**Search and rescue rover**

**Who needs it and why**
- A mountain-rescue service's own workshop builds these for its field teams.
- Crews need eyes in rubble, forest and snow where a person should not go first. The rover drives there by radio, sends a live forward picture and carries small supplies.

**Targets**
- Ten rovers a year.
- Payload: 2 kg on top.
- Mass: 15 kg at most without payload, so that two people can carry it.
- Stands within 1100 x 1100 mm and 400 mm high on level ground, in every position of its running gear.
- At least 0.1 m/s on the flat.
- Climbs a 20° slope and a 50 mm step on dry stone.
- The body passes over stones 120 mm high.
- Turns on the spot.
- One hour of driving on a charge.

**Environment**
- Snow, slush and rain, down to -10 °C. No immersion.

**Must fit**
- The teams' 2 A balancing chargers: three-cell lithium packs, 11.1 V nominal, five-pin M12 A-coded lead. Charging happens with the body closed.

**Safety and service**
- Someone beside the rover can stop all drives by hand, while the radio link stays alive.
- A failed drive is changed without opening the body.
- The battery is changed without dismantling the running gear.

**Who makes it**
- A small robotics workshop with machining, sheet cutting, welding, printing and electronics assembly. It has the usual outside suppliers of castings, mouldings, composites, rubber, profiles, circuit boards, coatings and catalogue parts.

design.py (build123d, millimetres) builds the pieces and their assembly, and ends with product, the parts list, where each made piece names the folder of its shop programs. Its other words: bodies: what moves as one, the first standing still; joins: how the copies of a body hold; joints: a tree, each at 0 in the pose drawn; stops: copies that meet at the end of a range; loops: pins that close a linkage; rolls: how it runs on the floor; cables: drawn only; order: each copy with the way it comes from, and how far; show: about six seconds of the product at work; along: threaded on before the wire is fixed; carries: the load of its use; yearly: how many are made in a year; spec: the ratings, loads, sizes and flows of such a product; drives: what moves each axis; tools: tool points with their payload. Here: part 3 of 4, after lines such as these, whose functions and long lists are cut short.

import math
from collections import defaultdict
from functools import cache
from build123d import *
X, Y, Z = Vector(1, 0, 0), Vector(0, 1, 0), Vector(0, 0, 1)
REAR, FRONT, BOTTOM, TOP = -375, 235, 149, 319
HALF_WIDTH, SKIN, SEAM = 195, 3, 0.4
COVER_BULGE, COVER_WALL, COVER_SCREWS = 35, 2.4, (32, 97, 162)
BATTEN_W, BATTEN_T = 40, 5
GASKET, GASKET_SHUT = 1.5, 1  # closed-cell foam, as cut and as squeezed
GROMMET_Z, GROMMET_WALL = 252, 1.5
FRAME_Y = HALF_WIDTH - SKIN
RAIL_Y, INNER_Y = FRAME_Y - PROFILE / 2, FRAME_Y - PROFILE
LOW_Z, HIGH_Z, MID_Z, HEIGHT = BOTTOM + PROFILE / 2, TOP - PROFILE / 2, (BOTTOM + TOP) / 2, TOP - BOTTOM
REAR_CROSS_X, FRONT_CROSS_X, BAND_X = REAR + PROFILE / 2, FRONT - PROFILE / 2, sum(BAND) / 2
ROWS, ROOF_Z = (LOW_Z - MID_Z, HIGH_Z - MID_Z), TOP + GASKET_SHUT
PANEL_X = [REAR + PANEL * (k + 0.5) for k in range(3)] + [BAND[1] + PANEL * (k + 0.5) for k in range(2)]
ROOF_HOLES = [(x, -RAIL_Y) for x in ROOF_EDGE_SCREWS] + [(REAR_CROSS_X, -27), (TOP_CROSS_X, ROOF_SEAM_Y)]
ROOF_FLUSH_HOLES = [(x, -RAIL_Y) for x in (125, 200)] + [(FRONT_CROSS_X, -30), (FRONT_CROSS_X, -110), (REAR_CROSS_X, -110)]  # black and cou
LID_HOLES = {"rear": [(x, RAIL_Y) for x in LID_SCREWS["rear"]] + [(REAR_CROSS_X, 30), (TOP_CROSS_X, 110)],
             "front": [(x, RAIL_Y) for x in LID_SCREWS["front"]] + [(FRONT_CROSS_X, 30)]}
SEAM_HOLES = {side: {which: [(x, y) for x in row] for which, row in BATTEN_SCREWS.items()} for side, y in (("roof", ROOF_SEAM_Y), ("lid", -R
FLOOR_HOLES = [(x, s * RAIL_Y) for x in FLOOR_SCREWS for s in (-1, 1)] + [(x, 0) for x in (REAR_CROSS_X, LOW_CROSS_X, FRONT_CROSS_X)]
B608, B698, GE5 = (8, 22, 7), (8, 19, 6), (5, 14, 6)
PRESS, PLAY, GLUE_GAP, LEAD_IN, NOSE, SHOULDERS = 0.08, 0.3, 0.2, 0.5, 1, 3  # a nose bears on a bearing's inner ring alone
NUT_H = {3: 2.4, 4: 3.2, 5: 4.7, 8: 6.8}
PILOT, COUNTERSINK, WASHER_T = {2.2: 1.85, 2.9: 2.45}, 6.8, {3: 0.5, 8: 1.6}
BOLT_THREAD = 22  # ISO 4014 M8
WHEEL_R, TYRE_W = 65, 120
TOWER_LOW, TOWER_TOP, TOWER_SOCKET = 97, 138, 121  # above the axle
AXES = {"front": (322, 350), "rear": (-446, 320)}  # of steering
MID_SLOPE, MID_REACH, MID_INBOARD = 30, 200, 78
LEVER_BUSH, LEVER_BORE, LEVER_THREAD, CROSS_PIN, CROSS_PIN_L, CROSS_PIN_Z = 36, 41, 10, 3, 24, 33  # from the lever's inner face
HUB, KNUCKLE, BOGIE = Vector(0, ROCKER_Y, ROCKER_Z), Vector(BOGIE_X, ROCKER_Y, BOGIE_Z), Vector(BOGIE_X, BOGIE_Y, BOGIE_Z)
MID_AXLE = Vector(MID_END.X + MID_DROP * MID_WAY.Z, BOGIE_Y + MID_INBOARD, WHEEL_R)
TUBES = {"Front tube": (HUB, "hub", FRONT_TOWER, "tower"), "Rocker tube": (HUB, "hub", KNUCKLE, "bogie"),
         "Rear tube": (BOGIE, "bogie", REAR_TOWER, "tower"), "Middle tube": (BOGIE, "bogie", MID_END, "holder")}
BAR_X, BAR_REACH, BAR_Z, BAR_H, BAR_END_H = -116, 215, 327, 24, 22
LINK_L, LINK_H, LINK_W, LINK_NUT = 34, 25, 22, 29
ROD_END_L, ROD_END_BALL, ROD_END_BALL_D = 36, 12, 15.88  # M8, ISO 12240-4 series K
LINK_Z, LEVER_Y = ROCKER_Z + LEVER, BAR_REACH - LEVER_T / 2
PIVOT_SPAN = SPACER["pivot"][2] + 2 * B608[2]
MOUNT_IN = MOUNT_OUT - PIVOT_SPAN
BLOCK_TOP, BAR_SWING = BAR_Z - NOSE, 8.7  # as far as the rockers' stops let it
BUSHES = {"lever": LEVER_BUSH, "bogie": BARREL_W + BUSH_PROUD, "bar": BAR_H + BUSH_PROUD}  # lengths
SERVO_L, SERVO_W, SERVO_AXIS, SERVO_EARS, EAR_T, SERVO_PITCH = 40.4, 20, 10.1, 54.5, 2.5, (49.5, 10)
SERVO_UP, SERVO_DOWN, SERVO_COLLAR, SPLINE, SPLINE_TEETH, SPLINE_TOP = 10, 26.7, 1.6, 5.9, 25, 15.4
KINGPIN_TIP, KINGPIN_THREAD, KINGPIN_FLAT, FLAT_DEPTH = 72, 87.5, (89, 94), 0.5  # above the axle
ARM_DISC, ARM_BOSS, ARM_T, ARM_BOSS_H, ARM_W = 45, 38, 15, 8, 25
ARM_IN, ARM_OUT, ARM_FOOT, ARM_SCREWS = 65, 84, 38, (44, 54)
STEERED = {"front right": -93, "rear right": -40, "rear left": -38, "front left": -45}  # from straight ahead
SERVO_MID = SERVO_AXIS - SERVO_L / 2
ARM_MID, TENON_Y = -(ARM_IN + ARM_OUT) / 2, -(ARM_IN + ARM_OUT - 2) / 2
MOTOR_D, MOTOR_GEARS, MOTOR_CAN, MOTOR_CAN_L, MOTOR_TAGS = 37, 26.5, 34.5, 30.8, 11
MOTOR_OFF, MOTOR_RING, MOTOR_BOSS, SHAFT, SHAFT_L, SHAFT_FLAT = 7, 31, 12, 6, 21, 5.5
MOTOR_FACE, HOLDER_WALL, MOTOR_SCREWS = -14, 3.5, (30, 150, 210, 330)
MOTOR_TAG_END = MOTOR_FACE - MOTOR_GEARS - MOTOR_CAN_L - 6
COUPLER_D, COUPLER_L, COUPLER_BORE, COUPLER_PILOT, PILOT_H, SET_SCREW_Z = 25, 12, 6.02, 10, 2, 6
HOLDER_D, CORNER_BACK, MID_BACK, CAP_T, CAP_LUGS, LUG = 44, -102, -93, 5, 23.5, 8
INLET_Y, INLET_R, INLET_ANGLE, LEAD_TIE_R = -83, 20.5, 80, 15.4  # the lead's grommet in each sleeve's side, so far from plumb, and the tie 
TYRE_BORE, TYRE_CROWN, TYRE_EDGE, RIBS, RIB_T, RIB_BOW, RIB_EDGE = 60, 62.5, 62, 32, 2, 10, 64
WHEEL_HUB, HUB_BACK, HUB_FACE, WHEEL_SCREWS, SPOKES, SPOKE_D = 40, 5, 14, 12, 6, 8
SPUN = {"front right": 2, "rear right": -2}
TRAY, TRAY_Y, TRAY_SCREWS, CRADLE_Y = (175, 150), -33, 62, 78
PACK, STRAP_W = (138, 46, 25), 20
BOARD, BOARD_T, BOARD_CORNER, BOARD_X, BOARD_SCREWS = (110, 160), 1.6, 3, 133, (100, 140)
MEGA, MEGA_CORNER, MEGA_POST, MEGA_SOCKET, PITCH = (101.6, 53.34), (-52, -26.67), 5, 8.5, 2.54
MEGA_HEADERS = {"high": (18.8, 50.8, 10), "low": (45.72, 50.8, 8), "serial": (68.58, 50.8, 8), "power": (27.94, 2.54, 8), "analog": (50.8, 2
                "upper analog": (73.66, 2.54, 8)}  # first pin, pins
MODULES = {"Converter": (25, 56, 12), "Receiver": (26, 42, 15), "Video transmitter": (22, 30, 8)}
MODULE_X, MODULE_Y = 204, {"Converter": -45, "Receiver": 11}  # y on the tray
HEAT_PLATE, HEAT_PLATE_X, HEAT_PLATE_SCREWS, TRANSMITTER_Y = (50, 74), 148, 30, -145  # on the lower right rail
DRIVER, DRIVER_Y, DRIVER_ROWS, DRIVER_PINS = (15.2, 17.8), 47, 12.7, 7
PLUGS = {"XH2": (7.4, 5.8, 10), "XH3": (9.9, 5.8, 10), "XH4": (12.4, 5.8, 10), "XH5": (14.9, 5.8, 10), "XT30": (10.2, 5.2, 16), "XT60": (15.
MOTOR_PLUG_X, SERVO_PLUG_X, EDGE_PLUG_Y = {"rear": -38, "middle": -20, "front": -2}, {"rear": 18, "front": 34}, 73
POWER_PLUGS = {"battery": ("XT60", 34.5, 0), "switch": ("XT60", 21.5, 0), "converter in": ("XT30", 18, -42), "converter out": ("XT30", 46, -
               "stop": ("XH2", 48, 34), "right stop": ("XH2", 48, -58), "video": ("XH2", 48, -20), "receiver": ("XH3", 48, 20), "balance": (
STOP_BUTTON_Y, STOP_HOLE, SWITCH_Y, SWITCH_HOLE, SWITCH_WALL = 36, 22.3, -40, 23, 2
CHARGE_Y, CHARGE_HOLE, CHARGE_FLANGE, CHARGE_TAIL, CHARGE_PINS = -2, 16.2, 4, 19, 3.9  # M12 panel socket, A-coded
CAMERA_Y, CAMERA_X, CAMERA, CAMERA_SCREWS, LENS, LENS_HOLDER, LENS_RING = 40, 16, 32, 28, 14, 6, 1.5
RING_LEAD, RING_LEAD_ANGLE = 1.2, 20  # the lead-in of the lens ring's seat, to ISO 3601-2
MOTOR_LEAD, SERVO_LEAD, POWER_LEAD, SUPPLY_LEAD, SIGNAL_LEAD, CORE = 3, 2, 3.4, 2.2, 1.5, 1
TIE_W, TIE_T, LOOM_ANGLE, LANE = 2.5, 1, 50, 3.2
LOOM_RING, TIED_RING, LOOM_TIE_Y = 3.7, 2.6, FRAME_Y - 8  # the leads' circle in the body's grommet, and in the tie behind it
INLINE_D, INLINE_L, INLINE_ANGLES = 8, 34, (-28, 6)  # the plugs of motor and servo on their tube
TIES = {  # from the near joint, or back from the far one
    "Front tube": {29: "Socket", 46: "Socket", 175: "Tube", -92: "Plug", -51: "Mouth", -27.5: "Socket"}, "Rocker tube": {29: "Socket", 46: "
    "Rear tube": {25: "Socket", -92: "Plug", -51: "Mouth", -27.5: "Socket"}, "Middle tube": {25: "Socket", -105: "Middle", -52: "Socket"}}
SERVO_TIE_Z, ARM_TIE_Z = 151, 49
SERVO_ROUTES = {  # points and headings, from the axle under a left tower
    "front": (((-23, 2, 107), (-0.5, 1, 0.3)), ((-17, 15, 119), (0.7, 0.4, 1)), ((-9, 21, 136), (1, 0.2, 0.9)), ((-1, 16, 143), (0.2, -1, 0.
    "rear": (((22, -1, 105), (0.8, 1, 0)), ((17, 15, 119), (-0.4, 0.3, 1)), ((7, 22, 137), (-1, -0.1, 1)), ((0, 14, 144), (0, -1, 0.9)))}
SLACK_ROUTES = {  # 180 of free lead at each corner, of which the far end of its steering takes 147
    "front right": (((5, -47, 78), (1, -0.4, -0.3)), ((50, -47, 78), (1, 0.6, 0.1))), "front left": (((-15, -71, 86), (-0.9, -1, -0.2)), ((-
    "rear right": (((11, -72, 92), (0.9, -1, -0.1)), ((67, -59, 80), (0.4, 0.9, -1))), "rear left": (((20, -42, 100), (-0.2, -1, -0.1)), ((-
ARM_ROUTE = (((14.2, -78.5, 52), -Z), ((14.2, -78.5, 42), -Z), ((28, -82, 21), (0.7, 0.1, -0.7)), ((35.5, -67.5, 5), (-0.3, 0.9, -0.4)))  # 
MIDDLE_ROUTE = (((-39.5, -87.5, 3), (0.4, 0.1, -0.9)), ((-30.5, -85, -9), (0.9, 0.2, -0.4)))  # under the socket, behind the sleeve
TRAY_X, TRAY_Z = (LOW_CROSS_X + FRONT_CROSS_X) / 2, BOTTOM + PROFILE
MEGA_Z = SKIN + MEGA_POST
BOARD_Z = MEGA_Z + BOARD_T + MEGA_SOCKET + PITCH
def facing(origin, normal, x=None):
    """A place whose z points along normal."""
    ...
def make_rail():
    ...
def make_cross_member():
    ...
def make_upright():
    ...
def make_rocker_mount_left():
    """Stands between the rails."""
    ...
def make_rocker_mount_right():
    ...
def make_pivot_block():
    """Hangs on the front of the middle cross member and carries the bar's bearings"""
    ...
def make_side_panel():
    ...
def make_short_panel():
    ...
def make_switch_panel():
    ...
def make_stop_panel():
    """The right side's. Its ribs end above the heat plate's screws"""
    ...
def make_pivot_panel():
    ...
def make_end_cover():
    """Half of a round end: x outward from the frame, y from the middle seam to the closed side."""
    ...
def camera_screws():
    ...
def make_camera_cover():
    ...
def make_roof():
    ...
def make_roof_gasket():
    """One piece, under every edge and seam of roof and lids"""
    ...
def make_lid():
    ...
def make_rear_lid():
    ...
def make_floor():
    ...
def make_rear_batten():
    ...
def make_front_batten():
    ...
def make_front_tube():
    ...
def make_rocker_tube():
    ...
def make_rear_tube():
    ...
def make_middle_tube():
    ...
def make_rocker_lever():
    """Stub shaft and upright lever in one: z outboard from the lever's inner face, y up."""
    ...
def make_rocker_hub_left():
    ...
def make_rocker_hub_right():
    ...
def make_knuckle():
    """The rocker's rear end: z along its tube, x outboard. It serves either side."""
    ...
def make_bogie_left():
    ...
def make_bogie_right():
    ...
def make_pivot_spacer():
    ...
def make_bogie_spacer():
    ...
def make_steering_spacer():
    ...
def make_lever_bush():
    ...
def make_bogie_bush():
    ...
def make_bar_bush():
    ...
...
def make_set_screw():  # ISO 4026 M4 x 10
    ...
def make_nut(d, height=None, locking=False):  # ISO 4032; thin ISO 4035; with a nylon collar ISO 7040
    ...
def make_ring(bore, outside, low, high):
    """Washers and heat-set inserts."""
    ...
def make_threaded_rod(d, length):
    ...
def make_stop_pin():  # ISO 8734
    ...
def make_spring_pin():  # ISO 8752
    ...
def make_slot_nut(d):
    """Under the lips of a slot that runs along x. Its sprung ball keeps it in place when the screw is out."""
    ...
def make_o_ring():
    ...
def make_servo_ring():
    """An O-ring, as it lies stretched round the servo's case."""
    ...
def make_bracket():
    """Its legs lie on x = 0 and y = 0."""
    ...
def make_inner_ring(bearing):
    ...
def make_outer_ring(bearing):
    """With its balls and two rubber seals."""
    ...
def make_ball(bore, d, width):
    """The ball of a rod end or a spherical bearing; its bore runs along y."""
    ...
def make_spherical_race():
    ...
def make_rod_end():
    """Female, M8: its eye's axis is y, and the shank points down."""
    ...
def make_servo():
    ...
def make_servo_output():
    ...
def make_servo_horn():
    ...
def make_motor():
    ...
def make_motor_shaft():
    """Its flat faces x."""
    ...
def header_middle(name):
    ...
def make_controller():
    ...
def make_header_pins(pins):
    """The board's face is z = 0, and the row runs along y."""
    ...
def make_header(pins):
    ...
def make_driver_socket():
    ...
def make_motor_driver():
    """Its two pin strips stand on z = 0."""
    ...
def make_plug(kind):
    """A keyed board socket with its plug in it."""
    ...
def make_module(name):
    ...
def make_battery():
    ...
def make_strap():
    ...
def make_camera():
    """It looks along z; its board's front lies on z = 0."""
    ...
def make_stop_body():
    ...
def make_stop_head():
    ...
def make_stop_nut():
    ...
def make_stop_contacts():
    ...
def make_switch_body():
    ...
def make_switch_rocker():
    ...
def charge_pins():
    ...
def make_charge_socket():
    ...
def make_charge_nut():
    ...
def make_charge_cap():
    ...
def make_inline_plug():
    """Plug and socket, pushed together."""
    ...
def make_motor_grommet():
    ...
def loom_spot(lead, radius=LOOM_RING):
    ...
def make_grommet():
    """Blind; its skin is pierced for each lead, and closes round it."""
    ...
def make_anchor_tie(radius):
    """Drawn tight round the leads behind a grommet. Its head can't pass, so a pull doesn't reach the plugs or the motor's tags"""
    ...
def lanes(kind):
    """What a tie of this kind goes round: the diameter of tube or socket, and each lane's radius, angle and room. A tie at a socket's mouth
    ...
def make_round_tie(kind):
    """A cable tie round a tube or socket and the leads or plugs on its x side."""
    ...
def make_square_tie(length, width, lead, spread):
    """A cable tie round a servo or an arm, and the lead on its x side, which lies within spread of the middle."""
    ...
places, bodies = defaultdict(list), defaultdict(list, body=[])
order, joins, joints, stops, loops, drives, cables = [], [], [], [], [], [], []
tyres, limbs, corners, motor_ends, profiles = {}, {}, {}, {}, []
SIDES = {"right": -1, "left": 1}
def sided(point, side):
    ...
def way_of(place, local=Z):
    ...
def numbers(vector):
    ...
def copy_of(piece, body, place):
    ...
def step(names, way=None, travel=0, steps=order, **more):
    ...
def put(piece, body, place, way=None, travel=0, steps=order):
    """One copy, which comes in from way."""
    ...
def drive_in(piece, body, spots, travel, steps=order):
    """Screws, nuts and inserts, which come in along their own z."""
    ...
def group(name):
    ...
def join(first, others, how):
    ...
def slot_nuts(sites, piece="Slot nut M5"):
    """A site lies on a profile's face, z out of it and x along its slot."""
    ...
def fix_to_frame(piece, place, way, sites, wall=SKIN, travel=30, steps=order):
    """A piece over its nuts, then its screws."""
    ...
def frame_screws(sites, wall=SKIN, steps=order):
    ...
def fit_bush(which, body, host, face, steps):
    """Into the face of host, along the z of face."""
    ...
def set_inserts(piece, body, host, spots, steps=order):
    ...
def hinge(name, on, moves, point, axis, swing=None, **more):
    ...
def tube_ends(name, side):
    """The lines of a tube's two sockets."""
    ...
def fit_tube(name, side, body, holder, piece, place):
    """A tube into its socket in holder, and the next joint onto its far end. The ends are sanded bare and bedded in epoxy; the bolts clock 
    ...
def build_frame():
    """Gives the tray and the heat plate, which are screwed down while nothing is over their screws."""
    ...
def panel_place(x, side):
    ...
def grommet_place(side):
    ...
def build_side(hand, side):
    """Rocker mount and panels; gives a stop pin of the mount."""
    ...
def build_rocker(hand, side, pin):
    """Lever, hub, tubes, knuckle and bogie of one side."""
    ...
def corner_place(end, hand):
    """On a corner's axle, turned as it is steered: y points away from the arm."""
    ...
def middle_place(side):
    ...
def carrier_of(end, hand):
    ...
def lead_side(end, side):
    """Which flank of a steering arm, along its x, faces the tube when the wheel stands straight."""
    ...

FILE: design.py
def build_drive(where, carrier, holder, upright, cap, inlet_angle):
    """Motor, lead, cap, coupler and wheel. upright is the holder's place without its slope."""
    wheel, out = f"{where} wheel", way_of(holder, Y)
    hub = upright * AXLE * Rot(0, 0, SPUN.get(where, 0) * 360 / RIBS)
    motor, shaft = step([copy_of("Gear motor", carrier, holder * AXLE * Pos(0, 0, MOTOR_FACE)), copy_of("Motor shaft", wheel, hub * Pos(0, 0, MOTOR_FACE))], -out, 120)
    drive_in("Motor screw", carrier, [holder * spot for spot in motor_screws()], 10)  # 2.5 deep: past 3 they would jam the gears
    inlet, far_tag = round_motor(INLET_Y, inlet_angle), math.copysign(1, inlet_angle)
    drive_in("Motor grommet", carrier, [holder * inlet * Pos(0, 0, INLET_R)], 10)  # the motor's short lead is drawn through it and soldered on
    step([copy_of("Motor tie", carrier, holder * inlet * Location((0, 0, LEAD_TIE_R), (0, 0, -90)))], in_place="tied")  # on the lead's sheath, with slack to the tags
    motor_ends[where] = holder, inlet, far_tag
    put("Motor cap", carrier, holder * cap, -out, 10)
    drive_in("Cap screw", carrier, [holder * cap * Pos(x, 0, CAP_T) for x in (-CAP_LUGS, CAP_LUGS)], 15)
    put("Wheel coupler", wheel, hub * Pos(0, 0, HUB_BACK), out, 20)
    drive_in("Set screw", wheel, [hub * facing((SHAFT_FLAT - SHAFT / 2 + 10, 0, HUB_BACK - SET_SCREW_Z), X)], 12)
    aside = group(wheel)
    tyre = put("Tyre", wheel, hub, steps=aside)
    join(tyre, [put("Rim", wheel, hub, out, 95, aside)], "glue")  # toughened cyanoacrylate, all round the rim
    step([f"@{wheel}"], out, 75)
    drive_in("Wheel screw", wheel, [hub * Pos(0, 0, HUB_FACE - 4) * spot for spot in GridLocations(WHEEL_SCREWS, WHEEL_SCREWS, 2, 2)], 20)
    hinge(wheel, carrier, wheel, hub.position, out * math.copysign(1, hub.position.Y))
    drives.append({"joint": wheel, "by": [motor, shaft], "rated": 0.9, "peak": 1.9, "speed": 111, "brake": False})  # 20 rpm at 12 V, run on 11.1 V; the peak is at the driver's 0.8 A
    tyres[wheel] = tyre


def build_middle(hand, side, holder):
    fit_tube("Middle tube", side, f"{hand} bogie", holder, f"Middle holder {hand}", middle_place(side))
    flip = Rot(0, 0, 90 - 90 * side)
    build_drive(f"middle {hand}", f"{hand} bogie", middle_place(side) * flip, Pos(sided(MID_AXLE, side)) * flip, cap_place(MID_BACK), side * (INLET_ANGLE - MID_SLOPE))


BOARD_AT = Vector(BOARD_X, TRAY_Y, TRAY_Z + BOARD_Z)
SWITCH_PANEL = panel_place(PANEL_X[-1], 1) * Pos(0, 0, SKIN)
STOP_PANEL = panel_place(PANEL_X[-1], -1) * Pos(0, 0, SKIN)
CAMERA_AT = facing((FRONT + CAMERA_X, CAMERA_Y, MID_Z), X, Y)


def board_plugs():
    """Each socket on the driver board: its kind and place."""
    plugs = {name: (kind, x, y, 90) for name, (kind, x, y) in POWER_PLUGS.items()}
    for hand, side in SIDES.items():
        plugs |= {f"{end} {hand} motor": ("XH2", x, side * EDGE_PLUG_Y, 0) for end, x in MOTOR_PLUG_X.items()}
        plugs |= {f"{end} {hand} servo": ("XH3", x, side * EDGE_PLUG_Y, 0) for end, x in SERVO_PLUG_X.items()}
    return plugs


def driver_spots():
    """Each wheel's driver on the board, its outputs toward the edge."""
    return {f"{end} {hand}": Location((x, side * DRIVER_Y, BOARD_T), (0, 0, 90 + 90 * side)) for end, x in MOTOR_PLUG_X.items() for hand, side in SIDES.items()}


def module_at(name):
    x, y = (MODULE_X, TRAY_Y + MODULE_Y[name]) if name in MODULE_Y else (HEAT_PLATE_X, TRANSMITTER_Y)
    return Vector(x, y, TRAY_Z + SKIN)


def build_electrics(tray, sink):
    posts = [Pos(BOARD_AT) * spot for spot in GridLocations(*BOARD_SCREWS, 2, 2)]
    set_inserts("Insert M3", "body", tray, posts)
    mega = Pos(BOARD_X, TRAY_Y, TRAY_Z + MEGA_Z)
    put("Controller", "body", mega, Z, 30)
    drive_in("Small tapping screw", "body", [mega * Pos(x, y, BOARD_T) for x, y in mega_holes()], 18)
    aside = group("driver board")
    board = put("Driver board", "body", Pos(BOARD_AT), steps=aside)
    for name, (_, _, pins) in MEGA_HEADERS.items():
        spot = Pos(BOARD_AT) * facing(header_middle(name), -Z, Y)
        join(board, step([copy_of(f"Header {pins}", "body", spot), copy_of(f"Header pins {pins}", "body", spot)], -Z, 10, aside)[1:], "solder")
    for kind, x, y, turn in board_plugs().values():
        join(board, [put(f"Plug {kind}", "body", Pos(BOARD_AT) * Location((x, y, BOARD_T), (0, 0, turn)), Z, 10, aside)], "solder")  # only the socket is soldered; its plug pulls out
    for spot in driver_spots().values():
        strips = drive_in("Driver socket", "body", [Pos(BOARD_AT) * spot * row for row in GridLocations(DRIVER_ROWS, 0, 2, 1)], 10, aside)
        join(board, strips, "solder")
        join(put("Motor driver", "body", Pos(BOARD_AT) * spot * Pos(0, 0, MEGA_SOCKET), Z, 10, aside), strips, "press")  # sprung contacts grip its pins
    step(["@driver board"], Z, 20)
    drive_in("Board screw", "body", [post * Pos(0, 0, BOARD_T) for post in posts], 10)
    for name in MODULE_Y:
        join(tray, [put(name, "body", Pos(module_at(name)), Z, 20)], "glue")  # on double-sided foam tape
    join(sink, [put("Video transmitter", "body", Pos(module_at("Video transmitter")), Z, 20)], "glue")  # on thermally conductive tape
    cradle = Pos(TRAY_X, CRADLE_Y, TRAY_Z)
    pack = put("Battery", "body", cradle * Pos(0, 0, SKIN), Z, 20)
    join(pack, step([copy_of("Battery strap", "body", cradle)], in_place="tied"), "tie")  # closed by hook and loop, and opened to change the pack

    for face, out in ((SWITCH_PANEL, Y), (STOP_PANEL, -Y)):
        button = face * Pos(0, STOP_BUTTON_Y)
        step([copy_of("Stop button body", "body", button), copy_of("Stop button head", "body", button)], out, 20)
        put("Stop button nut", "body", button * Pos(0, 0, 2 - SKIN), -out, 15)
        put("Stop button contacts", "body", button, -out, 10)
    switch = SWITCH_PANEL * Pos(0, SWITCH_Y)
    case, _ = step([copy_of("Main switch body", "body", switch), copy_of("Main switch rocker", "body", switch)], Y, 30)
    join("Switch panel-1", [case], "snap")
    charge = SWITCH_PANEL * Pos(0, CHARGE_Y)
    put("Charge socket", "body", charge, Y, 25)
    put("Charge socket nut", "body", charge * Pos(0, 0, 2 - SKIN), -Y, 20)
    put("Charge cap", "body", charge * Pos(0, 0, CHARGE_FLANGE), Y, 10)
    for side in SIDES.values():  # the leads are laid and plugged in here; the order has no step for them
        step([copy_of("Loom tie", "body", grommet_place(side) * Pos(0, 0, LOOM_TIE_Y - FRAME_Y))], in_place="tied")


def close_body():
    for x, turn in ((FRONT, (0, 0, 0)), (FRONT, (180, 0, 0)), (REAR, (0, 180, 0)), (REAR, (0, 0, 180))):
        cover = Location((x, 0, MID_Z), turn)
        sites = [cover * facing((0, y, z), X, Y) for y in COVER_SCREWS for z in ROWS]
        if turn == (0, 0, 0):
            aside = group("camera cover")
            put("Camera cover", "body", cover, steps=aside)
            put("Lens ring", "body", CAMERA_AT * Pos(0, 0, LENS_HOLDER + 2 * PLAY + RING_LEAD + LENS_RING / 2), -X, 10, aside)
            put("Camera", "body", CAMERA_AT, -X, 25, aside)
            drive_in("Small tapping screw", "body", [cover * spot * Pos(0, 0, BOARD_T) for spot in camera_screws()], 10, aside)
            step(["@camera cover"], X, 30)
        else:
            put("End cover", "body", cover, way_of(cover, X), 30)
        frame_screws(sites)
    aside = group("roof")
    put("Roof", "body", Pos(0, 0, ROOF_Z), steps=aside)
    put("Roof gasket", "body", Pos(0, 0, TOP), -Z, 10, aside)
    for which, row in SEAM_HOLES["roof"].items():
        put(f"{which.title()} batten", "body", Pos(0, 0, TOP - BATTEN_T / 2), -Z, 10, aside)
        drive_in("Flange screw", "body", [Pos(x, y, ROOF_Z + SKIN) for x, y in row], 15, aside)
    step(["@roof"], Z, 40)
    frame_screws(roof_sites(ROOF_HOLES), GASKET_SHUT + SKIN)
    flush_screws(ROOF_FLUSH_HOLES)


def roof_sites(holes):
    return [facing((x, y, TOP), Z, X if abs(y) == RAIL_Y else Y) for x, y in holes]


def flush_screws(in_frame, in_battens=()):
    slot_nuts(roof_sites(in_frame), "Slot nut M3")
    drive_in("Lid screw", "body", [Pos(x, y, ROOF_Z + SKIN) for x, y in (*in_frame, *in_battens)], 35)


def close_lids():
    """They slide in under the bar."""
    for piece, which, way in (("Rear lid", "rear", -X), ("Lid", "front", X)):
        step([copy_of(piece, "body", Pos(0, 0, ROOF_Z))], path=[numbers(way * 55), numbers(Z * 50)])
        flush_screws(LID_HOLES[which], SEAM_HOLES["lid"][which])


def build_differential():
    for hand, side in SIDES.items():
        link, pin, end = f"{hand} link", Vector(0, side * BAR_REACH, LINK_Z), Vector(BAR_X, side * BAR_REACH, LINK_Z)
        aside = group(link)
        put("Link", link, Pos(pin), steps=aside)
        put("Nut M8", link, facing(pin - X * LINK_NUT, X, -Z), -Z, 22, aside)
        put("Link rod", link, facing(pin - X * (LINK_NUT - 8), X), -X, 20, aside)
        drive_in("Thin nut M8", link, [facing(pin - X * LINK_L, -X)], 60, aside)
        put("Nut M8", link, facing(end + X * ROD_END_L, X), -X, 20, aside)
        step([copy_of("Rod end", link, facing(end, -X, Y)), copy_of("Rod end ball", "bar", facing(end, -X, Y))], -X, 15, aside)
        step([f"@{link}"], Z, 30)
        drive_in("Link screw", link, [facing(pin + Y * side * LINK_W / 2, Y * side)], 32)
        drive_in("Lock nut M5", link, [facing(pin - Y * side * LINK_W / 2, -Y * side)], 10)
        joints.append({"name": link, "type": "ball", "on": f"{hand} rocker", "moves": link, "at": numbers(pin), "axis": numbers(Y),
                       "range": {"tilt": [-2, 2], "lean": [-2, 2], "turn": [-25, 25]}})
        loops.append({"between": [link, "bar"], "at": numbers(end), "axis": numbers(Z), "type": "ball"})
    pivot, aside = Location((BAR_X, 0, BAR_Z), (0, 0, 90)), group("bar")
    fit_bush("bar", "bar", put("Bar middle", "bar", pivot, steps=aside), pivot, aside)
    halves = [pivot, pivot * Rot(0, 0, 180)]
    for half in halves:
        put("Bar end", "bar", half, way_of(half, X), 30, aside)
        drive_in("Nut M4", "bar", [half * facing(point, -Z, X) for point in bar_screws(NUT_H[4])], 6, aside)
        drive_in("Hub screw", "bar", [half * Pos(point) for point in bar_screws(BAR_END_H - 3)], 25, aside)
    step(["@bar"], -X, 60)
    drive_in("Washer M8", "bar", [pivot * Pos(0, 0, BUSHES["bar"])], 10)
    drive_in("Bar bolt", "bar", [pivot * Pos(0, 0, BUSHES["bar"] + WASHER_T[8])], 95)
    drive_in("Fork screw", "bar", [half * Pos(BAR_REACH, 0, BAR_END_H) for half in halves], 34)
    drive_in("Lock nut M8", "bar", [half * facing((BAR_REACH, 0, 0), -Z) for half in halves], 12)
    drive_in("Lock nut M8", "bar", [facing((BAR_X, 0, BLOCK_TOP - PIVOT_SPAN), -Z)], 20)
    hinge("differential", "body", "bar", pivot.position, Z, [-BAR_SWING, BAR_SWING], lifted=True)


tray, sink = build_frame()
for hand, side in SIDES.items():
    build_rocker(hand, side, build_side(hand, side))
build_electrics(tray, sink)
close_body()
build_differential()
close_lids()
fix_to_frame("Floor", Pos(0, 0, BOTTOM - SKIN), -Z, [facing((x, y, BOTTOM), -Z, X if y else Y) for x, y in FLOOR_HOLES], travel=10)


# ================================================================ Wiring

def cable(d, finish, points):
    cables.append({"d": d, "finish": f"{finish} rubber", "through": [[body, numbers(point), numbers(Vector(way).normalized())] for body, point, way in points]})


def three_cores(points):
    """Ground, supply and signal, bundled round one way."""
    before = Vector(points[0][2]).normalized()
    aside, frames = Plane((0, 0, 0), z_dir=before).x_dir * 0.6 * CORE, []
    for body, point, way in points:
        way = Vector(way).normalized()
        if before.cross(way).length > 1e-6:
            aside = aside.rotate(Axis((0, 0, 0), before.cross(way)), before.get_angle(way))
        frames.append((body, Vector(point), way, aside))
        before = way
    for k, colour in enumerate(("brown", "red", "black")):
        cable(CORE, colour, [(body, point + aside.rotate(Axis((0, 0, 0), way), 120 * k), way) for body, point, way, aside in frames])


def on(body, place, *points):
    """Points and headings of a lead, given in the axes of place."""
    return [(body, (place * Pos(point)).position, way_of(place, Vector(way))) for point, way in points]


def on_side(body, side, origin, *points):
    """The same, given for the left side and measured from origin."""
    return [(body, sided(Vector(origin) + Vector(point), side), sided(way, side)) for point, way in points]


def tie_spots(name, side):
    """The ties along a tube: the kind of each, its plane with x toward the loom, and the copy it grips."""
    (start, _, end, _), line = TUBES[name], tube_ends(name, side)[0]
    length, slant = (end - start).length, math.radians(LOOM_ANGLE)
    down = line.y_dir * math.copysign(1, -line.y_dir.Z)
    toward, across = down * math.sin(slant) - line.x_dir * math.cos(slant), down * math.cos(slant) + line.x_dir * math.sin(slant)
    for at, kind in TIES[name].items():
        yield kind, Plane(line.offset(at % length).origin, toward, toward.cross(across)), limbs[name, side][1 if kind != "Socket" else 0 if at > 0 else 2]


def in_lane(kind, spot, lane):
    radius, angle, _ = lanes(kind)[1][lane]
    return spot.from_local_coords((X * radius).rotate(Axis.Z, angle))


def along_tube(name, side, body, lane):
    """A lead's points on a tube: a list of those up to its plug, and one of those after it."""
    way, runs = tube_ends(name, side)[0].z_dir, [[]]
    for kind, spot, _ in tie_spots(name, side):
        point = in_lane(kind, spot, lane)
        if kind in ("Plug", "Middle"):
            runs[0].append((body, point - way * INLINE_L / 2, way))
            runs.append([(body, point + way * INLINE_L / 2, way)])
        else:
            runs[-1].append((body, point, way))
    return runs


def plug_top(name, along=0):
    kind, x, y, _ = board_plugs()[name]
    return BOARD_AT + (x, y + along, BOARD_T + PLUGS[kind][2])


def out_of_body(end, hand, load):
    """From a plug on the board through the grommet."""
    rings = [(loom_spot(f"{end} {load}", radius), y) for radius, y in ((TIED_RING, MOUNT_IN - 12), (TIED_RING, LOOM_TIE_Y), (LOOM_RING, HALF_WIDTH))]
    return [("body", plug_top(f"{end} {hand} {load}"), Z)] + on_side("body", SIDES[hand], (BAND_X, 0, GROMMET_Z), *[((spot.X, y, spot.Y), Y) for spot, y in rings])

def to_servo(end, hand, side):
    """Round the socket and across the tower's outer face, then up the servo under its tie."""
    flat = SERVO_AXIS + SERVO_LEAD / 2 + 0.2
    return on_side(carrier_of(end, hand), side, (*AXES[end], WHEEL_R), *SERVO_ROUTES[end], ((0, flat, SERVO_TIE_Z + 1), Z), ((0, flat, TOWER_TOP + EAR_T + SERVO_DOWN - 6), Z))


def into_holder(where, body):
    """Through the grommet and the tie behind it, to the far tag."""
    holder, inlet, far_tag = motor_ends[where]
    straight = on(body, holder * inlet, *[(Z * radius, -Z) for radius in (HOLDER_D / 2, LEAD_TIE_R - TIE_W / 2)])
    return straight + on(body, holder, ((far_tag * MOTOR_TAGS, MOTOR_TAG_END, MOTOR_OFF), (far_tag, 0.6, 0)))


def to_corner_motor(end, hand, side):
    """A slack loop beside the tower's tail, then down the arm's near flank under its tie, and into the holder's side."""
    flank, arm = Vector(lead_side(end, side), 1, 1), f"{end} {hand} arm"
    down_the_arm = [([a * b for a, b in zip(point, flank)], [a * b for a, b in zip(way, flank)]) for point, way in ARM_ROUTE]
    slack = on_side(carrier_of(end, hand), side, (*AXES[end], WHEEL_R), *SLACK_ROUTES[f"{end} {hand}"])
    return slack + on(arm, corner_place(end, hand), *down_the_arm) + into_holder(f"{end} {hand}", arm)


def wire_side(hand, side):
    rocker, bogie = f"{hand} rocker", f"{hand} bogie"
    for name, body in (("Front tube", rocker), ("Rocker tube", rocker), ("Rear tube", bogie), ("Middle tube", bogie)):
        for kind, spot, gripped in tie_spots(name, side):
            plugs = [put("In-line plug", body, facing(in_lane(kind, spot, lane), spot.z_dir), spot.x_dir, 15) for lane in lanes(kind)[1] if kind in ("Plug", "Middle")]
            join(tie_on(f"{kind} tie", body, spot.location, gripped), plugs, "tie")
    for end in ("front", "rear"):
        servo, arm = corners[end, hand]
        turned = corner_place(end, hand)
        tie_on("Servo tie", carrier_of(end, hand), Pos(turned.position) * facing((0, side * SERVO_MID, SERVO_TIE_Z), Z, Y * side), servo)
        tie_on("Arm tie", f"{end} {hand} arm", turned * Location((0, ARM_MID, ARM_TIE_Z), (0, 0, 90 - 90 * lead_side(end, side))), arm)

    def front_run(load, lane):  # a slack loop under the hub, doubling back along the front tube
        loop = on_side(rocker, side, HUB + (0, 0, -4 * lane), ((44, -41, -14), (-0.2, 0.3, -1)), ((24, -32, -36), (-1, 0.3, -0.1)), ((10, -17, -29), (0, 1, 0.6)))
        return out_of_body("front", hand, load) + loop

    def rear_run(end, load, lane):  # a slack loop under the lever
        loop = on_side(rocker, side, HUB + (0, 0, -4 * lane), ((36, -46, -22), (-0.3, 0.1, -1)), ((8, -36, -44), (-1, 0.5, 0.1)))
        return out_of_body(end, hand, load) + loop + along_tube("Rocker tube", side, rocker, lane)[0]

    def under_knuckle(load, lane):
        return rear_run("rear", load, lane) + on_side(bogie, side, KNUCKLE + (0, 0, -4 * lane), ((0, 4, -33), (-1, 0.8, 0)))

    for end, run in (("front", front_run), ("rear", under_knuckle)):
        (motor_in, motor_out), (servo_in, servo_out) = [along_tube(f"{end.title()} tube", side, carrier_of(end, hand), lane) for lane in (0, 1)]
        cable(MOTOR_LEAD, "black", run("motor", 0) + motor_in)
        cable(MOTOR_LEAD, "black", motor_out[:-1] + to_corner_motor(end, hand, side))
        three_cores(run("servo", 1) + servo_in)
        three_cores(servo_out + to_servo(end, hand, side))
    turn_back = on_side(bogie, side, KNUCKLE, ((10, -12, -23), (-0.9, 0.5, -1)), ((-4, 5, -26), (-0.2, 1, 0.1)), ((0, 18, -22), (1, 1, 0.2)))
    motor_in, motor_out = along_tube("Middle tube", side, bogie, 0)
    _, tied, way = motor_in[0]
    motor_in.insert(1, (bogie, tied + way * 18, way))  # along the socket to its mouth
    cable(MOTOR_LEAD, "black", rear_run("middle", "motor", -1) + turn_back + motor_in)
    cable(MOTOR_LEAD, "black", motor_out + on(bogie, middle_place(side), *[(sided(point, side), sided(way, side)) for point, way in MIDDLE_ROUTE]) + into_holder(f"middle {hand}", bogie))


def tie_on(piece, body, place, gripped):
    tie = step([copy_of(piece, body, place)], in_place="tied")
    join(gripped, tie, "tie")
    return tie[0]


def arch(start, end, rise):
    """Up from one terminal and down onto another."""
    start, end = Vector(start), Vector(end)
    top = (start + end) / 2
    return [("body", start, Z), ("body", (top.X, top.Y, max(start.Z, end.Z) + rise), (end.X - start.X, end.Y - start.Y, 0)), ("body", end, -Z)]


def module_top(name, x, y):
    return module_at(name) + (x, y, MODULES[name][2])


def wire_body():
    pack = Vector(TRAY_X + PACK[0] / 2, CRADLE_Y, TRAY_Z + SKIN + PACK[2] - 6)
    for pole, colour in ((1, "red"), (-1, "black")):
        cable(POWER_LEAD, colour, on("body", Pos(pack + Y * 3.6 * pole), ((0, 0, 0), X), ((17, -4, 24), Z), ((-18, -40, 62 + 2 * pole), (-0.3, -1, 0))) + [("body", plug_top("battery", 3.6 * pole), -Z)])
        cable(POWER_LEAD, "red", [("body", plug_top("switch", 3.6 * pole), Z), ("body", plug_top("switch") + (14, 50, 26 + 3.5 * pole), (0.25, 1, -0.1))]
              + on("body", SWITCH_PANEL, ((0, SWITCH_Y + 3.5 * pole, -25), Z)))
        for name, face in (("stop", SWITCH_PANEL), ("right stop", STOP_PANEL)):
            cable(SIGNAL_LEAD, "yellow", [("body", plug_top(name, 1.25 * pole), Z)] + on("body", face, ((0, STOP_BUTTON_Y + 14 * pole, -46), Z)))
        for name, y in (("converter in", 23), ("converter out", -12)):
            cable(SUPPLY_LEAD, colour, arch(plug_top(name, 2.5 * pole), module_top("Converter", 4, y + 2.5 * pole), 16))
        cable(SIGNAL_LEAD, colour, arch(plug_top("video", 1.25 * pole), module_top("Video transmitter", -3, 8 + 1.25 * pole), 32))
    for k, colour in enumerate(("white", "blue", "yellow", "red")):  # the cells' own minus, the two taps between them, their plus
        along = 2.5 * (k - 1.5)
        cable(SIGNAL_LEAD, colour, on("body", Pos(pack + (0, along - 14, 0)), ((0, 0, 0), X), ((10, -3, 16), Z), ((-10, -22, 36), (-0.8, -1, 0))) + [("body", plug_top("balance", along), -Z)])
    for k, (colour, pin) in enumerate(zip(("red", "black", "white", "blue", "yellow"), charge_pins())):  # the pack's plus and minus, then the cells' own minus and the taps
        cable(SIGNAL_LEAD, colour, [("body", plug_top("charge", 2.5 * (k - 2)), Z)] + on("body", SWITCH_PANEL * pin, ((0, CHARGE_Y, -CHARGE_TAIL), Z)))
    three_cores(arch(plug_top("receiver"), module_top("Receiver", -2, -6), 12))
    three_cores([("body", module_top("Video transmitter", -5, -6), Z), ("body", (MODULE_X - 30, TRAY_Y, MID_Z + 32), (0.3, 1, 0))] + on("body", CAMERA_AT, ((0, 0, -BOARD_T - 5), Z)))


for hand, side in SIDES.items():
    wire_side(hand, side)
wire_body()

if __name__ == "__main__":
    assembly = Compound(children=[
        *[at * make_rail() for at in places["Rail"]],  # Rail
        *[at * make_cross_member() for at in places["Cross member"]],  # Cross member
        *[at * make_upright() for at in places["Upright"]],  # Upright
        *[at * make_rocker_mount_left() for at in places["Rocker mount left"]],  # Rocker mount left
        *[at * make_rocker_mount_right() for at in places["Rocker mount right"]],  # Rocker mount right
        *[at * make_pivot_block() for at in places["Pivot block"]],  # Pivot block
        *[at * make_side_panel() for at in places["Side panel"]],  # Side panel
        *[at * make_switch_panel() for at in places["Switch panel"]],  # Switch panel
        *[at * make_stop_panel() for at in places["Stop panel"]],  # Stop panel
        *[at * make_short_panel() for at in places["Short panel"]],  # Short panel
        *[at * make_pivot_panel() for at in places["Pivot panel"]],  # Pivot panel
        *[at * make_end_cover() for at in places["End cover"]],  # End cover
        *[at * make_camera_cover() for at in places["Camera cover"]],  # Camera cover
        *[at * make_roof() for at in places["Roof"]],  # Roof
        *[at * make_roof_gasket() for at in places["Roof gasket"]],  # Roof gasket
        *[at * make_lid() for at in places["Lid"]],  # Lid
        *[at * make_rear_lid() for at in places["Rear lid"]],  # Rear lid
        *[at * make_floor() for at in places["Floor"]],  # Floor
        *[at * make_rear_batten() for at in places["Rear batten"]],  # Rear batten
        *[at * make_front_batten() for at in places["Front batten"]],  # Front batten
        *[at * make_front_tube() for at in places["Front tube"]],  # Front tube
        *[at * make_rocker_tube() for at in places["Rocker tube"]],  # Rocker tube
        *[at * make_rear_tube() for at in places["Rear tube"]],  # Rear tube
        *[at * make_middle_tube() for at in places["Middle tube"]],  # Middle tube
        *[at * make_rocker_lever() for at in places["Rocker lever"]],  # Rocker lever
        *[at * make_rocker_hub_left() for at in places["Rocker hub left"]],  # Rocker hub left
        *[at * make_rocker_hub_right() for at in places["Rocker hub right"]],  # Rocker hub right
        *[at * make_knuckle() for at in places["Knuckle"]],  # Knuckle
        *[at * make_bogie_left() for at in places["Bogie left"]],  # Bogie left
        *[at * make_bogie_right() for at in places["Bogie right"]],  # Bogie right
        *[at * make_bar_middle() for at in places["Bar middle"]],  # Bar middle
        *[at * make_bar_end() for at in places["Bar end"]],  # Bar end
        *[at * make_link() for at in places["Link"]],  # Link
        *[at * make_front_tower_left() for at in places["Front tower left"]],  # Front tower left
        *[at * make_front_tower_right() for at in places["Front tower right"]],  # Front tower right
        *[at * make_rear_tower_left() for at in places["Rear tower left"]],  # Rear tower left
        *[at * make_rear_tower_right() for at in places["Rear tower right"]],  # Rear tower right
        *[at * make_kingpin() for at in places["Kingpin"]],  # Kingpin
        *[at * make_steering_hub() for at in places["Steering hub"]],  # Steering hub
        *[at * make_steering_arm() for at in places["Steering arm"]],  # Steering arm
        *[at * make_corner_holder() for at in places["Corner holder"]],  # Corner holder
        *[at * make_corner_holder_mirrored() for at in places["Corner holder mirrored"]],  # Corner holder mirrored
        *[at * make_middle_holder_left() for at in places["Middle holder left"]],  # Middle holder left
        *[at * make_middle_holder_right() for at in places["Middle holder right"]],  # Middle holder right
        *[at * make_motor_cap() for at in places["Motor cap"]],  # Motor cap
        *[at * make_rim() for at in places["Rim"]],  # Rim
        *[at * make_tyre() for at in places["Tyre"]],  # Tyre
        *[at * make_pivot_spacer() for at in places["Pivot spacer"]],  # Pivot spacer
        *[at * make_bogie_spacer() for at in places["Bogie spacer"]],  # Bogie spacer
        *[at * make_steering_spacer() for at in places["Steering spacer"]],  # Steering spacer
        *[at * make_lever_bush() for at in places["Lever bush"]],  # Lever bush
        *[at * make_bogie_bush() for at in places["Bogie bush"]],  # Bogie bush
        *[at * make_bar_bush() for at in places["Bar bush"]],  # Bar bush
        *[at * make_wheel_coupler() for at in places["Wheel coupler"]],  # Wheel coupler
        *[at * make_tray() for at in places["Tray"]],  # Tray
        *[at * make_heat_plate() for at in places["Heat plate"]],  # Heat plate
        *[at * make_battery_cradle() for at in places["Battery cradle"]],  # Battery cradle
        *[at * make_driver_board() for at in places["Driver board"]],  # Driver board
        *[at * make_button_screw(5, 8) for at in places["Frame screw"]],  # Frame screw
        *[at * make_button_screw(5, 12) for at in places["Flange screw"]],  # Flange screw
        *[at * make_button_screw(5, 30) for at in places["Link screw"]],  # Link screw
        *[at * make_button_screw(4, 30) for at in places["Socket screw"]],  # Socket screw
        *[at * make_button_screw(3, 25) for at in places["Arm screw"]],  # Arm screw
        *[at * make_button_screw(3, 6) for at in places["Board screw"]],  # Board screw
        *[at * make_button_screw(2.5, 6) for at in places["Horn screw"]],  # Horn screw
        *[at * make_button_screw(8, 35) for at in places["Fork screw"]],  # Fork screw
        *[at * make_cap_screw(4, 20) for at in places["Hub screw"]],  # Hub screw
        *[at * make_cap_screw(4, 12) for at in places["Wheel screw"]],  # Wheel screw
        *[at * make_cap_screw(3, 8) for at in places["Servo screw"]],  # Servo screw
        *[at * make_countersunk_screw(6) for at in places["Motor screw"]],  # Motor screw
        *[at * make_countersunk_screw(8) for at in places["Lid screw"]],  # Lid screw
        *[at * make_countersunk_screw(20) for at in places["Steering screw"]],  # Steering screw
        *[at * make_tapping_screw(2.2, 6.5) for at in places["Small tapping screw"]],  # Small tapping screw
        *[at * make_tapping_screw(2.9, 13) for at in places["Cap screw"]],  # Cap screw
        *[at * make_hex_bolt(80) for at in places["Pivot bolt"]],  # Pivot bolt
        *[at * make_hex_bolt(90) for at in places["Bar bolt"]],  # Bar bolt
        *[at * make_set_screw() for at in places["Set screw"]],  # Set screw
        *[at * make_strap_eye() for at in places["Strap eye"]],  # Strap eye
        *[at * make_nut(3) for at in places["Nut M3"]],  # Nut M3
        *[at * make_nut(4) for at in places["Nut M4"]],  # Nut M4
        *[at * make_nut(8) for at in places["Nut M8"]],  # Nut M8
        *[at * make_ring(3.2, 7, 0, WASHER_T[3]) for at in places["Washer M3"]],  # Washer M3
        *[at * make_ring(8.4, 16, 0, WASHER_T[8]) for at in places["Washer M8"]],  # Washer M8
        *[at * make_nut(8, 4) for at in places["Thin nut M8"]],  # Thin nut M8
        *[at * make_nut(5, locking=True) for at in places["Lock nut M5"]],  # Lock nut M5
        *[at * make_nut(8, locking=True) for at in places["Lock nut M8"]],  # Lock nut M8
        *[at * make_slot_nut(5) for at in places["Slot nut M5"]],  # Slot nut M5
        *[at * make_slot_nut(3) for at in places["Slot nut M3"]],  # Slot nut M3
        *[at * make_ring(3, 4, -5, 0) for at in places["Insert M3"]],  # Insert M3
        *[at * make_ring(4, 5, -8, 0) for at in places["Insert M4"]],  # Insert M4
        *[at * make_stop_pin() for at in places["Stop pin"]],  # Stop pin
        *[at * make_spring_pin() for at in places["Cross pin"]],  # Cross pin
        *[at * make_threaded_rod(8, 70) for at in places["Link rod"]],  # Link rod
        *[at * make_bracket() for at in places["Corner bracket"]],  # Corner bracket
        *[at * make_outer_ring(B608) for at in places["Outer ring 608"]],  # Outer ring 608
        *[at * make_inner_ring(B608) for at in places["Inner ring 608"]],  # Inner ring 608
        *[at * make_outer_ring(B698) for at in places["Outer ring 698"]],  # Outer ring 698
        *[at * make_inner_ring(B698) for at in places["Inner ring 698"]],  # Inner ring 698
        *[at * make_spherical_race() for at in places["Spherical bearing race"]],  # Spherical bearing race
        *[at * make_ball(GE5[0], 10, GE5[2]) for at in places["Spherical bearing ball"]],  # Spherical bearing ball
        *[at * make_rod_end() for at in places["Rod end"]],  # Rod end
        *[at * make_ball(8, ROD_END_BALL_D, ROD_END_BALL) for at in places["Rod end ball"]],  # Rod end ball
        *[at * make_servo() for at in places["Servo"]],  # Servo
        *[at * make_servo_output() for at in places["Servo output"]],  # Servo output
        *[at * make_servo_horn() for at in places["Servo horn"]],  # Servo horn
        *[at * make_motor() for at in places["Gear motor"]],  # Gear motor
        *[at * make_motor_shaft() for at in places["Motor shaft"]],  # Motor shaft
        *[at * make_controller() for at in places["Controller"]],  # Controller
        *[at * make_header(8) for at in places["Header 8"]],  # Header 8
        *[at * make_header(10) for at in places["Header 10"]],  # Header 10
        *[at * make_header_pins(8) for at in places["Header pins 8"]],  # Header pins 8
        *[at * make_header_pins(10) for at in places["Header pins 10"]],  # Header pins 10
        *[at * make_driver_socket() for at in places["Driver socket"]],  # Driver socket
        *[at * make_motor_driver() for at in places["Motor driver"]],  # Motor driver
        *[at * make_plug("XH2") for at in places["Plug XH2"]],  # Plug XH2
        *[at * make_plug("XH3") for at in places["Plug XH3"]],  # Plug XH3
        *[at * make_plug("XH4") for at in places["Plug XH4"]],  # Plug XH4
        *[at * make_plug("XH5") for at in places["Plug XH5"]],  # Plug XH5
        *[at * make_plug("XT30") for at in places["Plug XT30"]],  # Plug XT30
        *[at * make_plug("XT60") for at in places["Plug XT60"]],  # Plug XT60
        *[at * make_inline_plug() for at in places["In-line plug"]],  # In-line plug
        *[at * make_module("Converter") for at in places["Converter"]],  # Converter
        *[at * make_module("Receiver") for at in places["Receiver"]],  # Receiver
        *[at * make_module("Video transmitter") for at in places["Video transmitter"]],  # Video transmitter
        *[at * make_battery() for at in places["Battery"]],  # Battery
        *[at * make_strap() for at in places["Battery strap"]],  # Battery strap
        *[at * make_camera() for at in places["Camera"]],  # Camera
        *[at * make_o_ring() for at in places["Lens ring"]],  # Lens ring
        *[at * make_servo_ring() for at in places["Servo ring"]],  # Servo ring
        *[at * make_stop_body() for at in places["Stop button body"]],  # Stop button body
        *[at * make_stop_head() for at in places["Stop button head"]],  # Stop button head
        *[at * make_stop_nut() for at in places["Stop button nut"]],  # Stop button nut
        *[at * make_stop_contacts() for at in places["Stop button contacts"]],  # Stop button contacts
        *[at * make_switch_body() for at in places["Main switch body"]],  # Main switch body
        *[at * make_switch_rocker() for at in places["Main switch rocker"]],  # Main switch rocker
        *[at * make_charge_socket() for at in places["Charge socket"]],  # Charge socket
        *[at * make_charge_nut() for at in places["Charge socket nut"]],  # Charge socket nut
        *[at * make_charge_cap() for at in places["Charge cap"]],  # Charge cap
        *[at * make_grommet() for at in places["Grommet"]],  # Grommet
        *[at * make_motor_grommet() for at in places["Motor grommet"]],  # Motor grommet
        *[at * make_anchor_tie(TIED_RING + MOTOR_LEAD / 2) for at in places["Loom tie"]],  # Loom tie
        *[at * make_anchor_tie(MOTOR_LEAD / 2) for at in places["Motor tie"]],  # Motor tie
        *[at * make_round_tie("Socket") for at in places["Socket tie"]],  # Socket tie
        *[at * make_round_tie("Tube") for at in places["Tube tie"]],  # Tube tie
        *[at * make_round_tie("Mouth") for at in places["Mouth tie"]],  # Mouth tie
        *[at * make_round_tie("Plug") for at in places["Plug tie"]],  # Plug tie
        *[at * make_round_tie("Middle") for at in places["Middle tie"]],  # Middle tie
        *[at * make_square_tie(SERVO_L, SERVO_W, SERVO_LEAD, 2.5) for at in places["Servo tie"]],  # Servo tie
        *[at * make_square_tie(ARM_W, ARM_OUT - ARM_IN, MOTOR_LEAD, 6) for at in places["Arm tie"]],  # Arm tie
    ])


def made(material, finish, *names, **more):
    return {name: {"folder": name.lower().replace(" ", "_"), "material": material, "finish": finish, **more} for name in names}


def tapped(d, pitch, *spans):
    return [{"male": False, "d": d, "pitch": pitch, "from": numbers(a), "to": numbers(b)} for a, b in spans]


def threaded(d, pitch, start, end):
    return [{"male": True, "d": d, "pitch": pitch, "from": [0, 0, start], "to": [0, 0, end]}]


def unit(name, material, finish, grams, **more):
    return {"bought": name, "material": material, "finish": finish, "grams": grams, **more}


def handed(*names):
    return [f"{name} {hand}" for name in names for hand in SIDES]


def steer(front, rear):
    """The right corners at these angles from straight ahead, and the left ones as their mirror image."""
    return {f"{end} {hand} steering": -side * angle - STEERED[f"{end} {hand}"] for end, angle in (("front", front), ("rear", rear)) for hand, side in SIDES.items()}


def roll(distance):
    return {"roll": distance, **{f"{where} wheel": round(math.degrees(distance / WHEEL_R)) for where in STEERED}}


ORANGE, BLACK = "#f4560a plastic", "#17191c plastic"
SERVO = "hobby servo standard 60 g, digital, splash-proof, 270 deg, 2.45 N m and 2 A stall at 6.8 V"
GEAR_MOTOR = "gear motor 37 mm, 12 V, 20 rpm, 0.9 N m"
ROD_END, SPHERICAL = "female rod end M8, right-hand, bore 8, 10 kN", "spherical plain bearing GE5C, 5 x 14 x 6"
STOP_BUTTON, MAIN_SWITCH = "emergency stop button 22 mm, 30 mm head, twist release, 1 NC", "sealed round rocker switch, hole 23, on-off, 16 A 250 V, IP65 from the front, with a sealing ring in its flange"
CHARGE_SOCKET = "circular connector M12 A, 5 pins, panel, front mount, 60 V, 4 A"
STAINLESS = {  # A2-70. Screws that have no lock nut are set with a threadlocker that plastics bear
    "Frame screw": "ISO7380 M5x8", "Flange screw": "ISO7380 M5x12", "Link screw": "ISO7380 M5x30", "Socket screw": "ISO7380 M4x30",
    "Arm screw": "ISO7380 M3x25", "Board screw": "ISO7380 M3x6", "Horn screw": "ISO7380 M2.5x6", "Fork screw": "ISO7380 M8x35",
    "Hub screw": "ISO4762 M4x20", "Wheel screw": "ISO4762 M4x12", "Servo screw": "ISO4762 M3x8", "Motor screw": "ISO10642 M3x6", "Steering screw": "ISO10642 M3x20",
    "Small tapping screw": "TAPPING 2.2x6.5", "Cap screw": "TAPPING 2.9x13", "Set screw": "ISO4026 M4x10", "Link rod": "ROD M8x70",
    "Nut M3": "ISO4032 M3", "Nut M4": "ISO4032 M4", "Nut M8": "ISO4032 M8", "Thin nut M8": "ISO4035 M8", "Lock nut M5": "ISO7040 M5",
    **{f"Washer M{d}": f"ISO7089 M{d}" for d in WASHER_T},
}

product = {
    "name": "Six-wheeled rocker-bogie search rover",
    "yearly": 10,
    "pieces": {
        **made("PETG", ORANGE, "Side panel", "Short panel", "Pivot panel", "Switch panel", "Stop panel", "Rocker lever", "Knuckle", "Bar middle", "Bar end", "Link", "Steering arm",
               "Corner holder", "Corner holder mirrored", "Motor cap", "Rim", *handed("Rocker hub", "Bogie", "Front tower", "Rear tower", "Middle holder")),
        **made("PETG", BLACK, "Upright", "Pivot block", "End cover", "Camera cover", "Tray", "Battery cradle", *handed("Rocker mount")),
        **made("rubber NR", "black rubber", "Tyre"),  # 70 Shore A; pressed in a mould, since the shop's printer takes no TPU
        **made("foam", "black rubber", "Roof gasket"),
        **made("ASA", "#2b2d30 plastic", "Roof", "Lid", "Rear lid", "Floor"),
        **made("aluminium 6063-T6", "black anodised", "Rail", "Cross member"),
        **made("aluminium 6063-T6", "black paint", *TUBES),
        **made("aluminium 6061-T6", "aluminium", "Rear batten", "Front batten", "Heat plate", "Steering hub", "Wheel coupler"),
        **made("steel C45", "zinc steel", "Pivot spacer", "Bogie spacer", "Steering spacer", "Bogie bush", "Bar bush"),
        **made("steel C45", "zinc steel", "Lever bush", threads=tapped(8, 1.25, (Z * LEVER_THREAD, Z * LEVER_BUSH))),
        **made("steel C45", "zinc steel", "Kingpin", threads=threaded(8, 1.25, KINGPIN_TIP, KINGPIN_THREAD)),
        **made("FR4", "green", "Driver board"),
        **{piece: {"bought": name, "finish": "stainless steel"} for piece, name in STAINLESS.items()},
        "Lock nut M8": {"bought": "ISO7040 M8", "finish": "zinc steel"},
        **{piece: unit(f"hexagon bolt ISO 4014 M8 x {length}, class 10.9, with plain shank", "alloy steel", "zinc steel", grams, threads=threaded(8, 1.25, -length, BOLT_THREAD - length))
           for piece, length, grams in (("Pivot bolt", 80, 36), ("Bar bolt", 90, 40))},  # 16 N m, for 12 kN
        "Cross pin": unit("slotted spring pin ISO 8752 3 x 24, heavy duty, 6.32 kN", "spring steel", "oiled spring steel", 0.8, flexible=True),
        "Stop pin": unit("hardened dowel pin 4 m6 x 30, steel, ISO 8734", "hardened steel, 60 HRC", "ground steel", 3),
        "Strap eye": unit("eye bolt M5 with collar, eye 10 mm wide, thread cut to 8 mm", "stainless steel", "stainless steel", 7, threads=threaded(5, 0.8, -8, 0)),
        "Lid screw": {"bought": "ISO10642 M3x8", "finish": "blackened steel"},
        "Insert M3": {"bought": "INSERT M3x5"},
        "Insert M4": {"bought": "INSERT M4x8"},
        **{f"{ring} ring {size}": unit(f"deep groove ball bearing {size}-2RS, {d} x {outside} x {width}, sealed both sides", "bearing steel", "steel", grams)
           for size, (d, outside, width), weights in (("608", B608, (8.7, 3.3)), ("698", B698, (5, 2.2))) for ring, grams in zip(("Outer", "Inner"), weights)},
        **{f"Slot nut M{d}": unit(f"T-slot nut for profile, slot 5, M{d}, drop-in with ball, steel", "mild steel", "zinc steel", grams, threads=tapped(d, pitch, (Z * 0.8, Z * -3.7)))
           for d, pitch, grams in ((3, 0.5, 2.6), (5, 0.8, 2.2))},
        "Corner bracket": unit("corner bracket 28 x 28 for profile 20, die-cast", "aluminium", "aluminium", 11),
        "Spherical bearing race": unit(SPHERICAL, "steel", "steel", 2.5),
        "Spherical bearing ball": unit(SPHERICAL, "bearing steel", "chrome", 2),
        "Rod end": unit(ROD_END, "zinc steel", "zinc steel", 32.7, threads=tapped(8, 1.25, (Z * -ROD_END_L, Z * (16 - ROD_END_L)))),
        "Rod end ball": unit(ROD_END, "bearing steel", "chrome", 10.3),
        "Servo": unit(SERVO, "pa6, glass-filled", "#3a0f20 plastic", 59),
        "Servo output": unit(SERVO, "brass", "brass", 1.2, threads=tapped(3, 0.5, (Z * SPLINE_TOP, Z * (SPLINE_TOP - 6)))),
        "Servo horn": unit("round servo horn, 25-tooth spline, 20 mm, aluminium", "aluminium", "aluminium", 2),
        "Gear motor": unit(GEAR_MOTOR, "steel", "zinc steel", 163, threads=tapped(3, 0.5, *[
            (spot.position - Y * MOTOR_OFF, spot.position - Y * MOTOR_OFF - Z * 3) for spot in PolarLocations(MOTOR_RING / 2, 6, 30)])),
        "Motor shaft": unit(GEAR_MOTOR, "steel", "steel", 7),
        "Controller": unit("Arduino Mega 2560 controller board, 7 to 12 V, 0.2 A", "FR4", "#14608f plastic", 37),
        **{f"{piece} {pins}": unit(f"pin header 1x{pins}, 2.54 mm pitch, straight", material, finish, grams * pins) for pins in (8, 10)
           for piece, material, finish, grams in (("Header", "pbt, glass-filled", "black plastic", 0.02), ("Header pins", "brass, gold flash", "gold", 0.04))},
        "Driver socket": unit("board socket strip, 7 contacts at 2.54 mm, 3 A", "pbt, glass-filled", "black plastic", 0.6),
        "Motor driver": unit("motor driver module, DRV8876 bridge on a plug-in carrier, 4.5 to 37 V, 1.3 A steady, 3.5 A peak", "FR4", "#1f6b3a plastic", 1.8),
        "Plug XH2": unit("JST XH keyed board socket and plug, 2 pins, 3 A", "pa66", "white plastic", 0.5),
        "Plug XH3": unit("JST XH keyed board socket and plug, 3 pins, 3 A", "pa66", "white plastic", 0.7),
        "Plug XH4": unit("JST XH keyed board socket and plug, 4 pins, 3 A", "pa66", "white plastic", 0.9),
        "Plug XH5": unit("JST XH keyed board socket and plug, 5 pins, 3 A", "pa66", "white plastic", 1.1),
        "In-line plug": unit("sealed keyed in-line plug and socket, 3 pins, 3 A, IP67", "pa66", "black plastic", 3),
        "Plug XT30": unit("XT30 keyed board socket and plug, 15 A", "pa66", "yellow plastic", 2),
        "Plug XT60": unit("XT60 keyed board socket and plug, 30 A", "pa66", "yellow plastic", 7),
        "Converter": unit("step-down converter module, 7 to 25 V in, 6.8 V 8 A out", "aluminium", "blue anodised aluminium", 36),
        "Receiver": unit("radio receiver module 2.4 GHz, serial output, 5 V 0.05 A", "ABS", "black plastic", 15),
        "Video transmitter": unit("video transmitter module 5.8 GHz, 12 V 0.25 A", "aluminium", "aluminium", 12),
        "Camera": unit("board camera 32 x 32 with M12 lens, 5 V 0.1 A", "FR4", "black plastic", 12),
        "Lens ring": {"bought": "ORING 14x1.5"},
        "Servo ring": unit("O-ring, silicone 50 Shore A, bore 36, cord 1.5", "silicone", "black rubber", 0.25),
        "Battery": unit("lithium polymer battery pack 3S 11.1 V 5000 mAh, 30 A, with protection board, thermistor and balance lead", "lithium polymer", "#2850a0 plastic", 380),
        "Battery strap": unit("hook-and-loop strap 20 x 250", "nylon webbing", "black fabric", 5, flexible=True),
        "Stop button body": unit(STOP_BUTTON, "pa6", "black plastic", 14, threads=threaded(22, 1.5, -13, -0.5)),
        "Stop button head": unit(STOP_BUTTON, "pa6", "red plastic", 9),
        "Stop button nut": unit(STOP_BUTTON, "pa6", "grey plastic", 4, threads=tapped(22, 1.5, (Z * -8, Z * -2))),
        "Stop button contacts": unit(STOP_BUTTON, "pa6", "grey plastic", 17),
        "Main switch body": unit(MAIN_SWITCH, "pa6", "black plastic", 6),
        "Main switch rocker": unit(MAIN_SWITCH, "pc", "black plastic", 2.5),
        "Charge socket": unit(CHARGE_SOCKET, "brass, nickel plated", "nickel", 20.8, threads=threaded(16, 1.5, 4 - CHARGE_TAIL, 0) + tapped(12, 1, (Z * -5, Z * CHARGE_FLANGE))),
        "Charge socket nut": unit(CHARGE_SOCKET, "brass, nickel plated", "nickel", 2.8, threads=tapped(16, 1.5, (Z * -5, Z * -2))),
        "Charge cap": unit("screw-in sealing cap for an M12 socket, IP67", "pa66", "black plastic", 1.5, threads=threaded(12, 1, -6, 0)),
        "Grommet": unit("rubber grommet, blind, for a 16 mm hole, 16 x 12, 1.5 mm panel", "rubber", "black rubber", 1.5),
        "Motor grommet": unit("rubber grommet for a 5 mm hole, 5 x 3, 1.5 mm panel", "rubber", "black rubber", 0.2),
        **{f"{piece} tie": unit(f"nylon cable tie, 2.5 wide, cut to {length} mm", "pa66", f"{colour} plastic", 0.4, flexible=True)
           for colour, ties in (("white", {"Loom": 40, "Motor": 25, "Socket": 105, "Tube": 75, "Mouth": 85, "Servo": 130, "Arm": 100}), ("black", {"Plug": 90, "Middle": 85})) for piece, length in ties.items()},
    },
    "bodies": bodies,
    "joins": joins,
    "joints": joints,
    "stops": stops,
    "loops": loops,
    "drives": drives,
    "rolls": {"along": [1, 0, 0], "wheels": [[f"middle {hand} wheel", tyres[f"middle {hand} wheel"]] for hand in SIDES]},
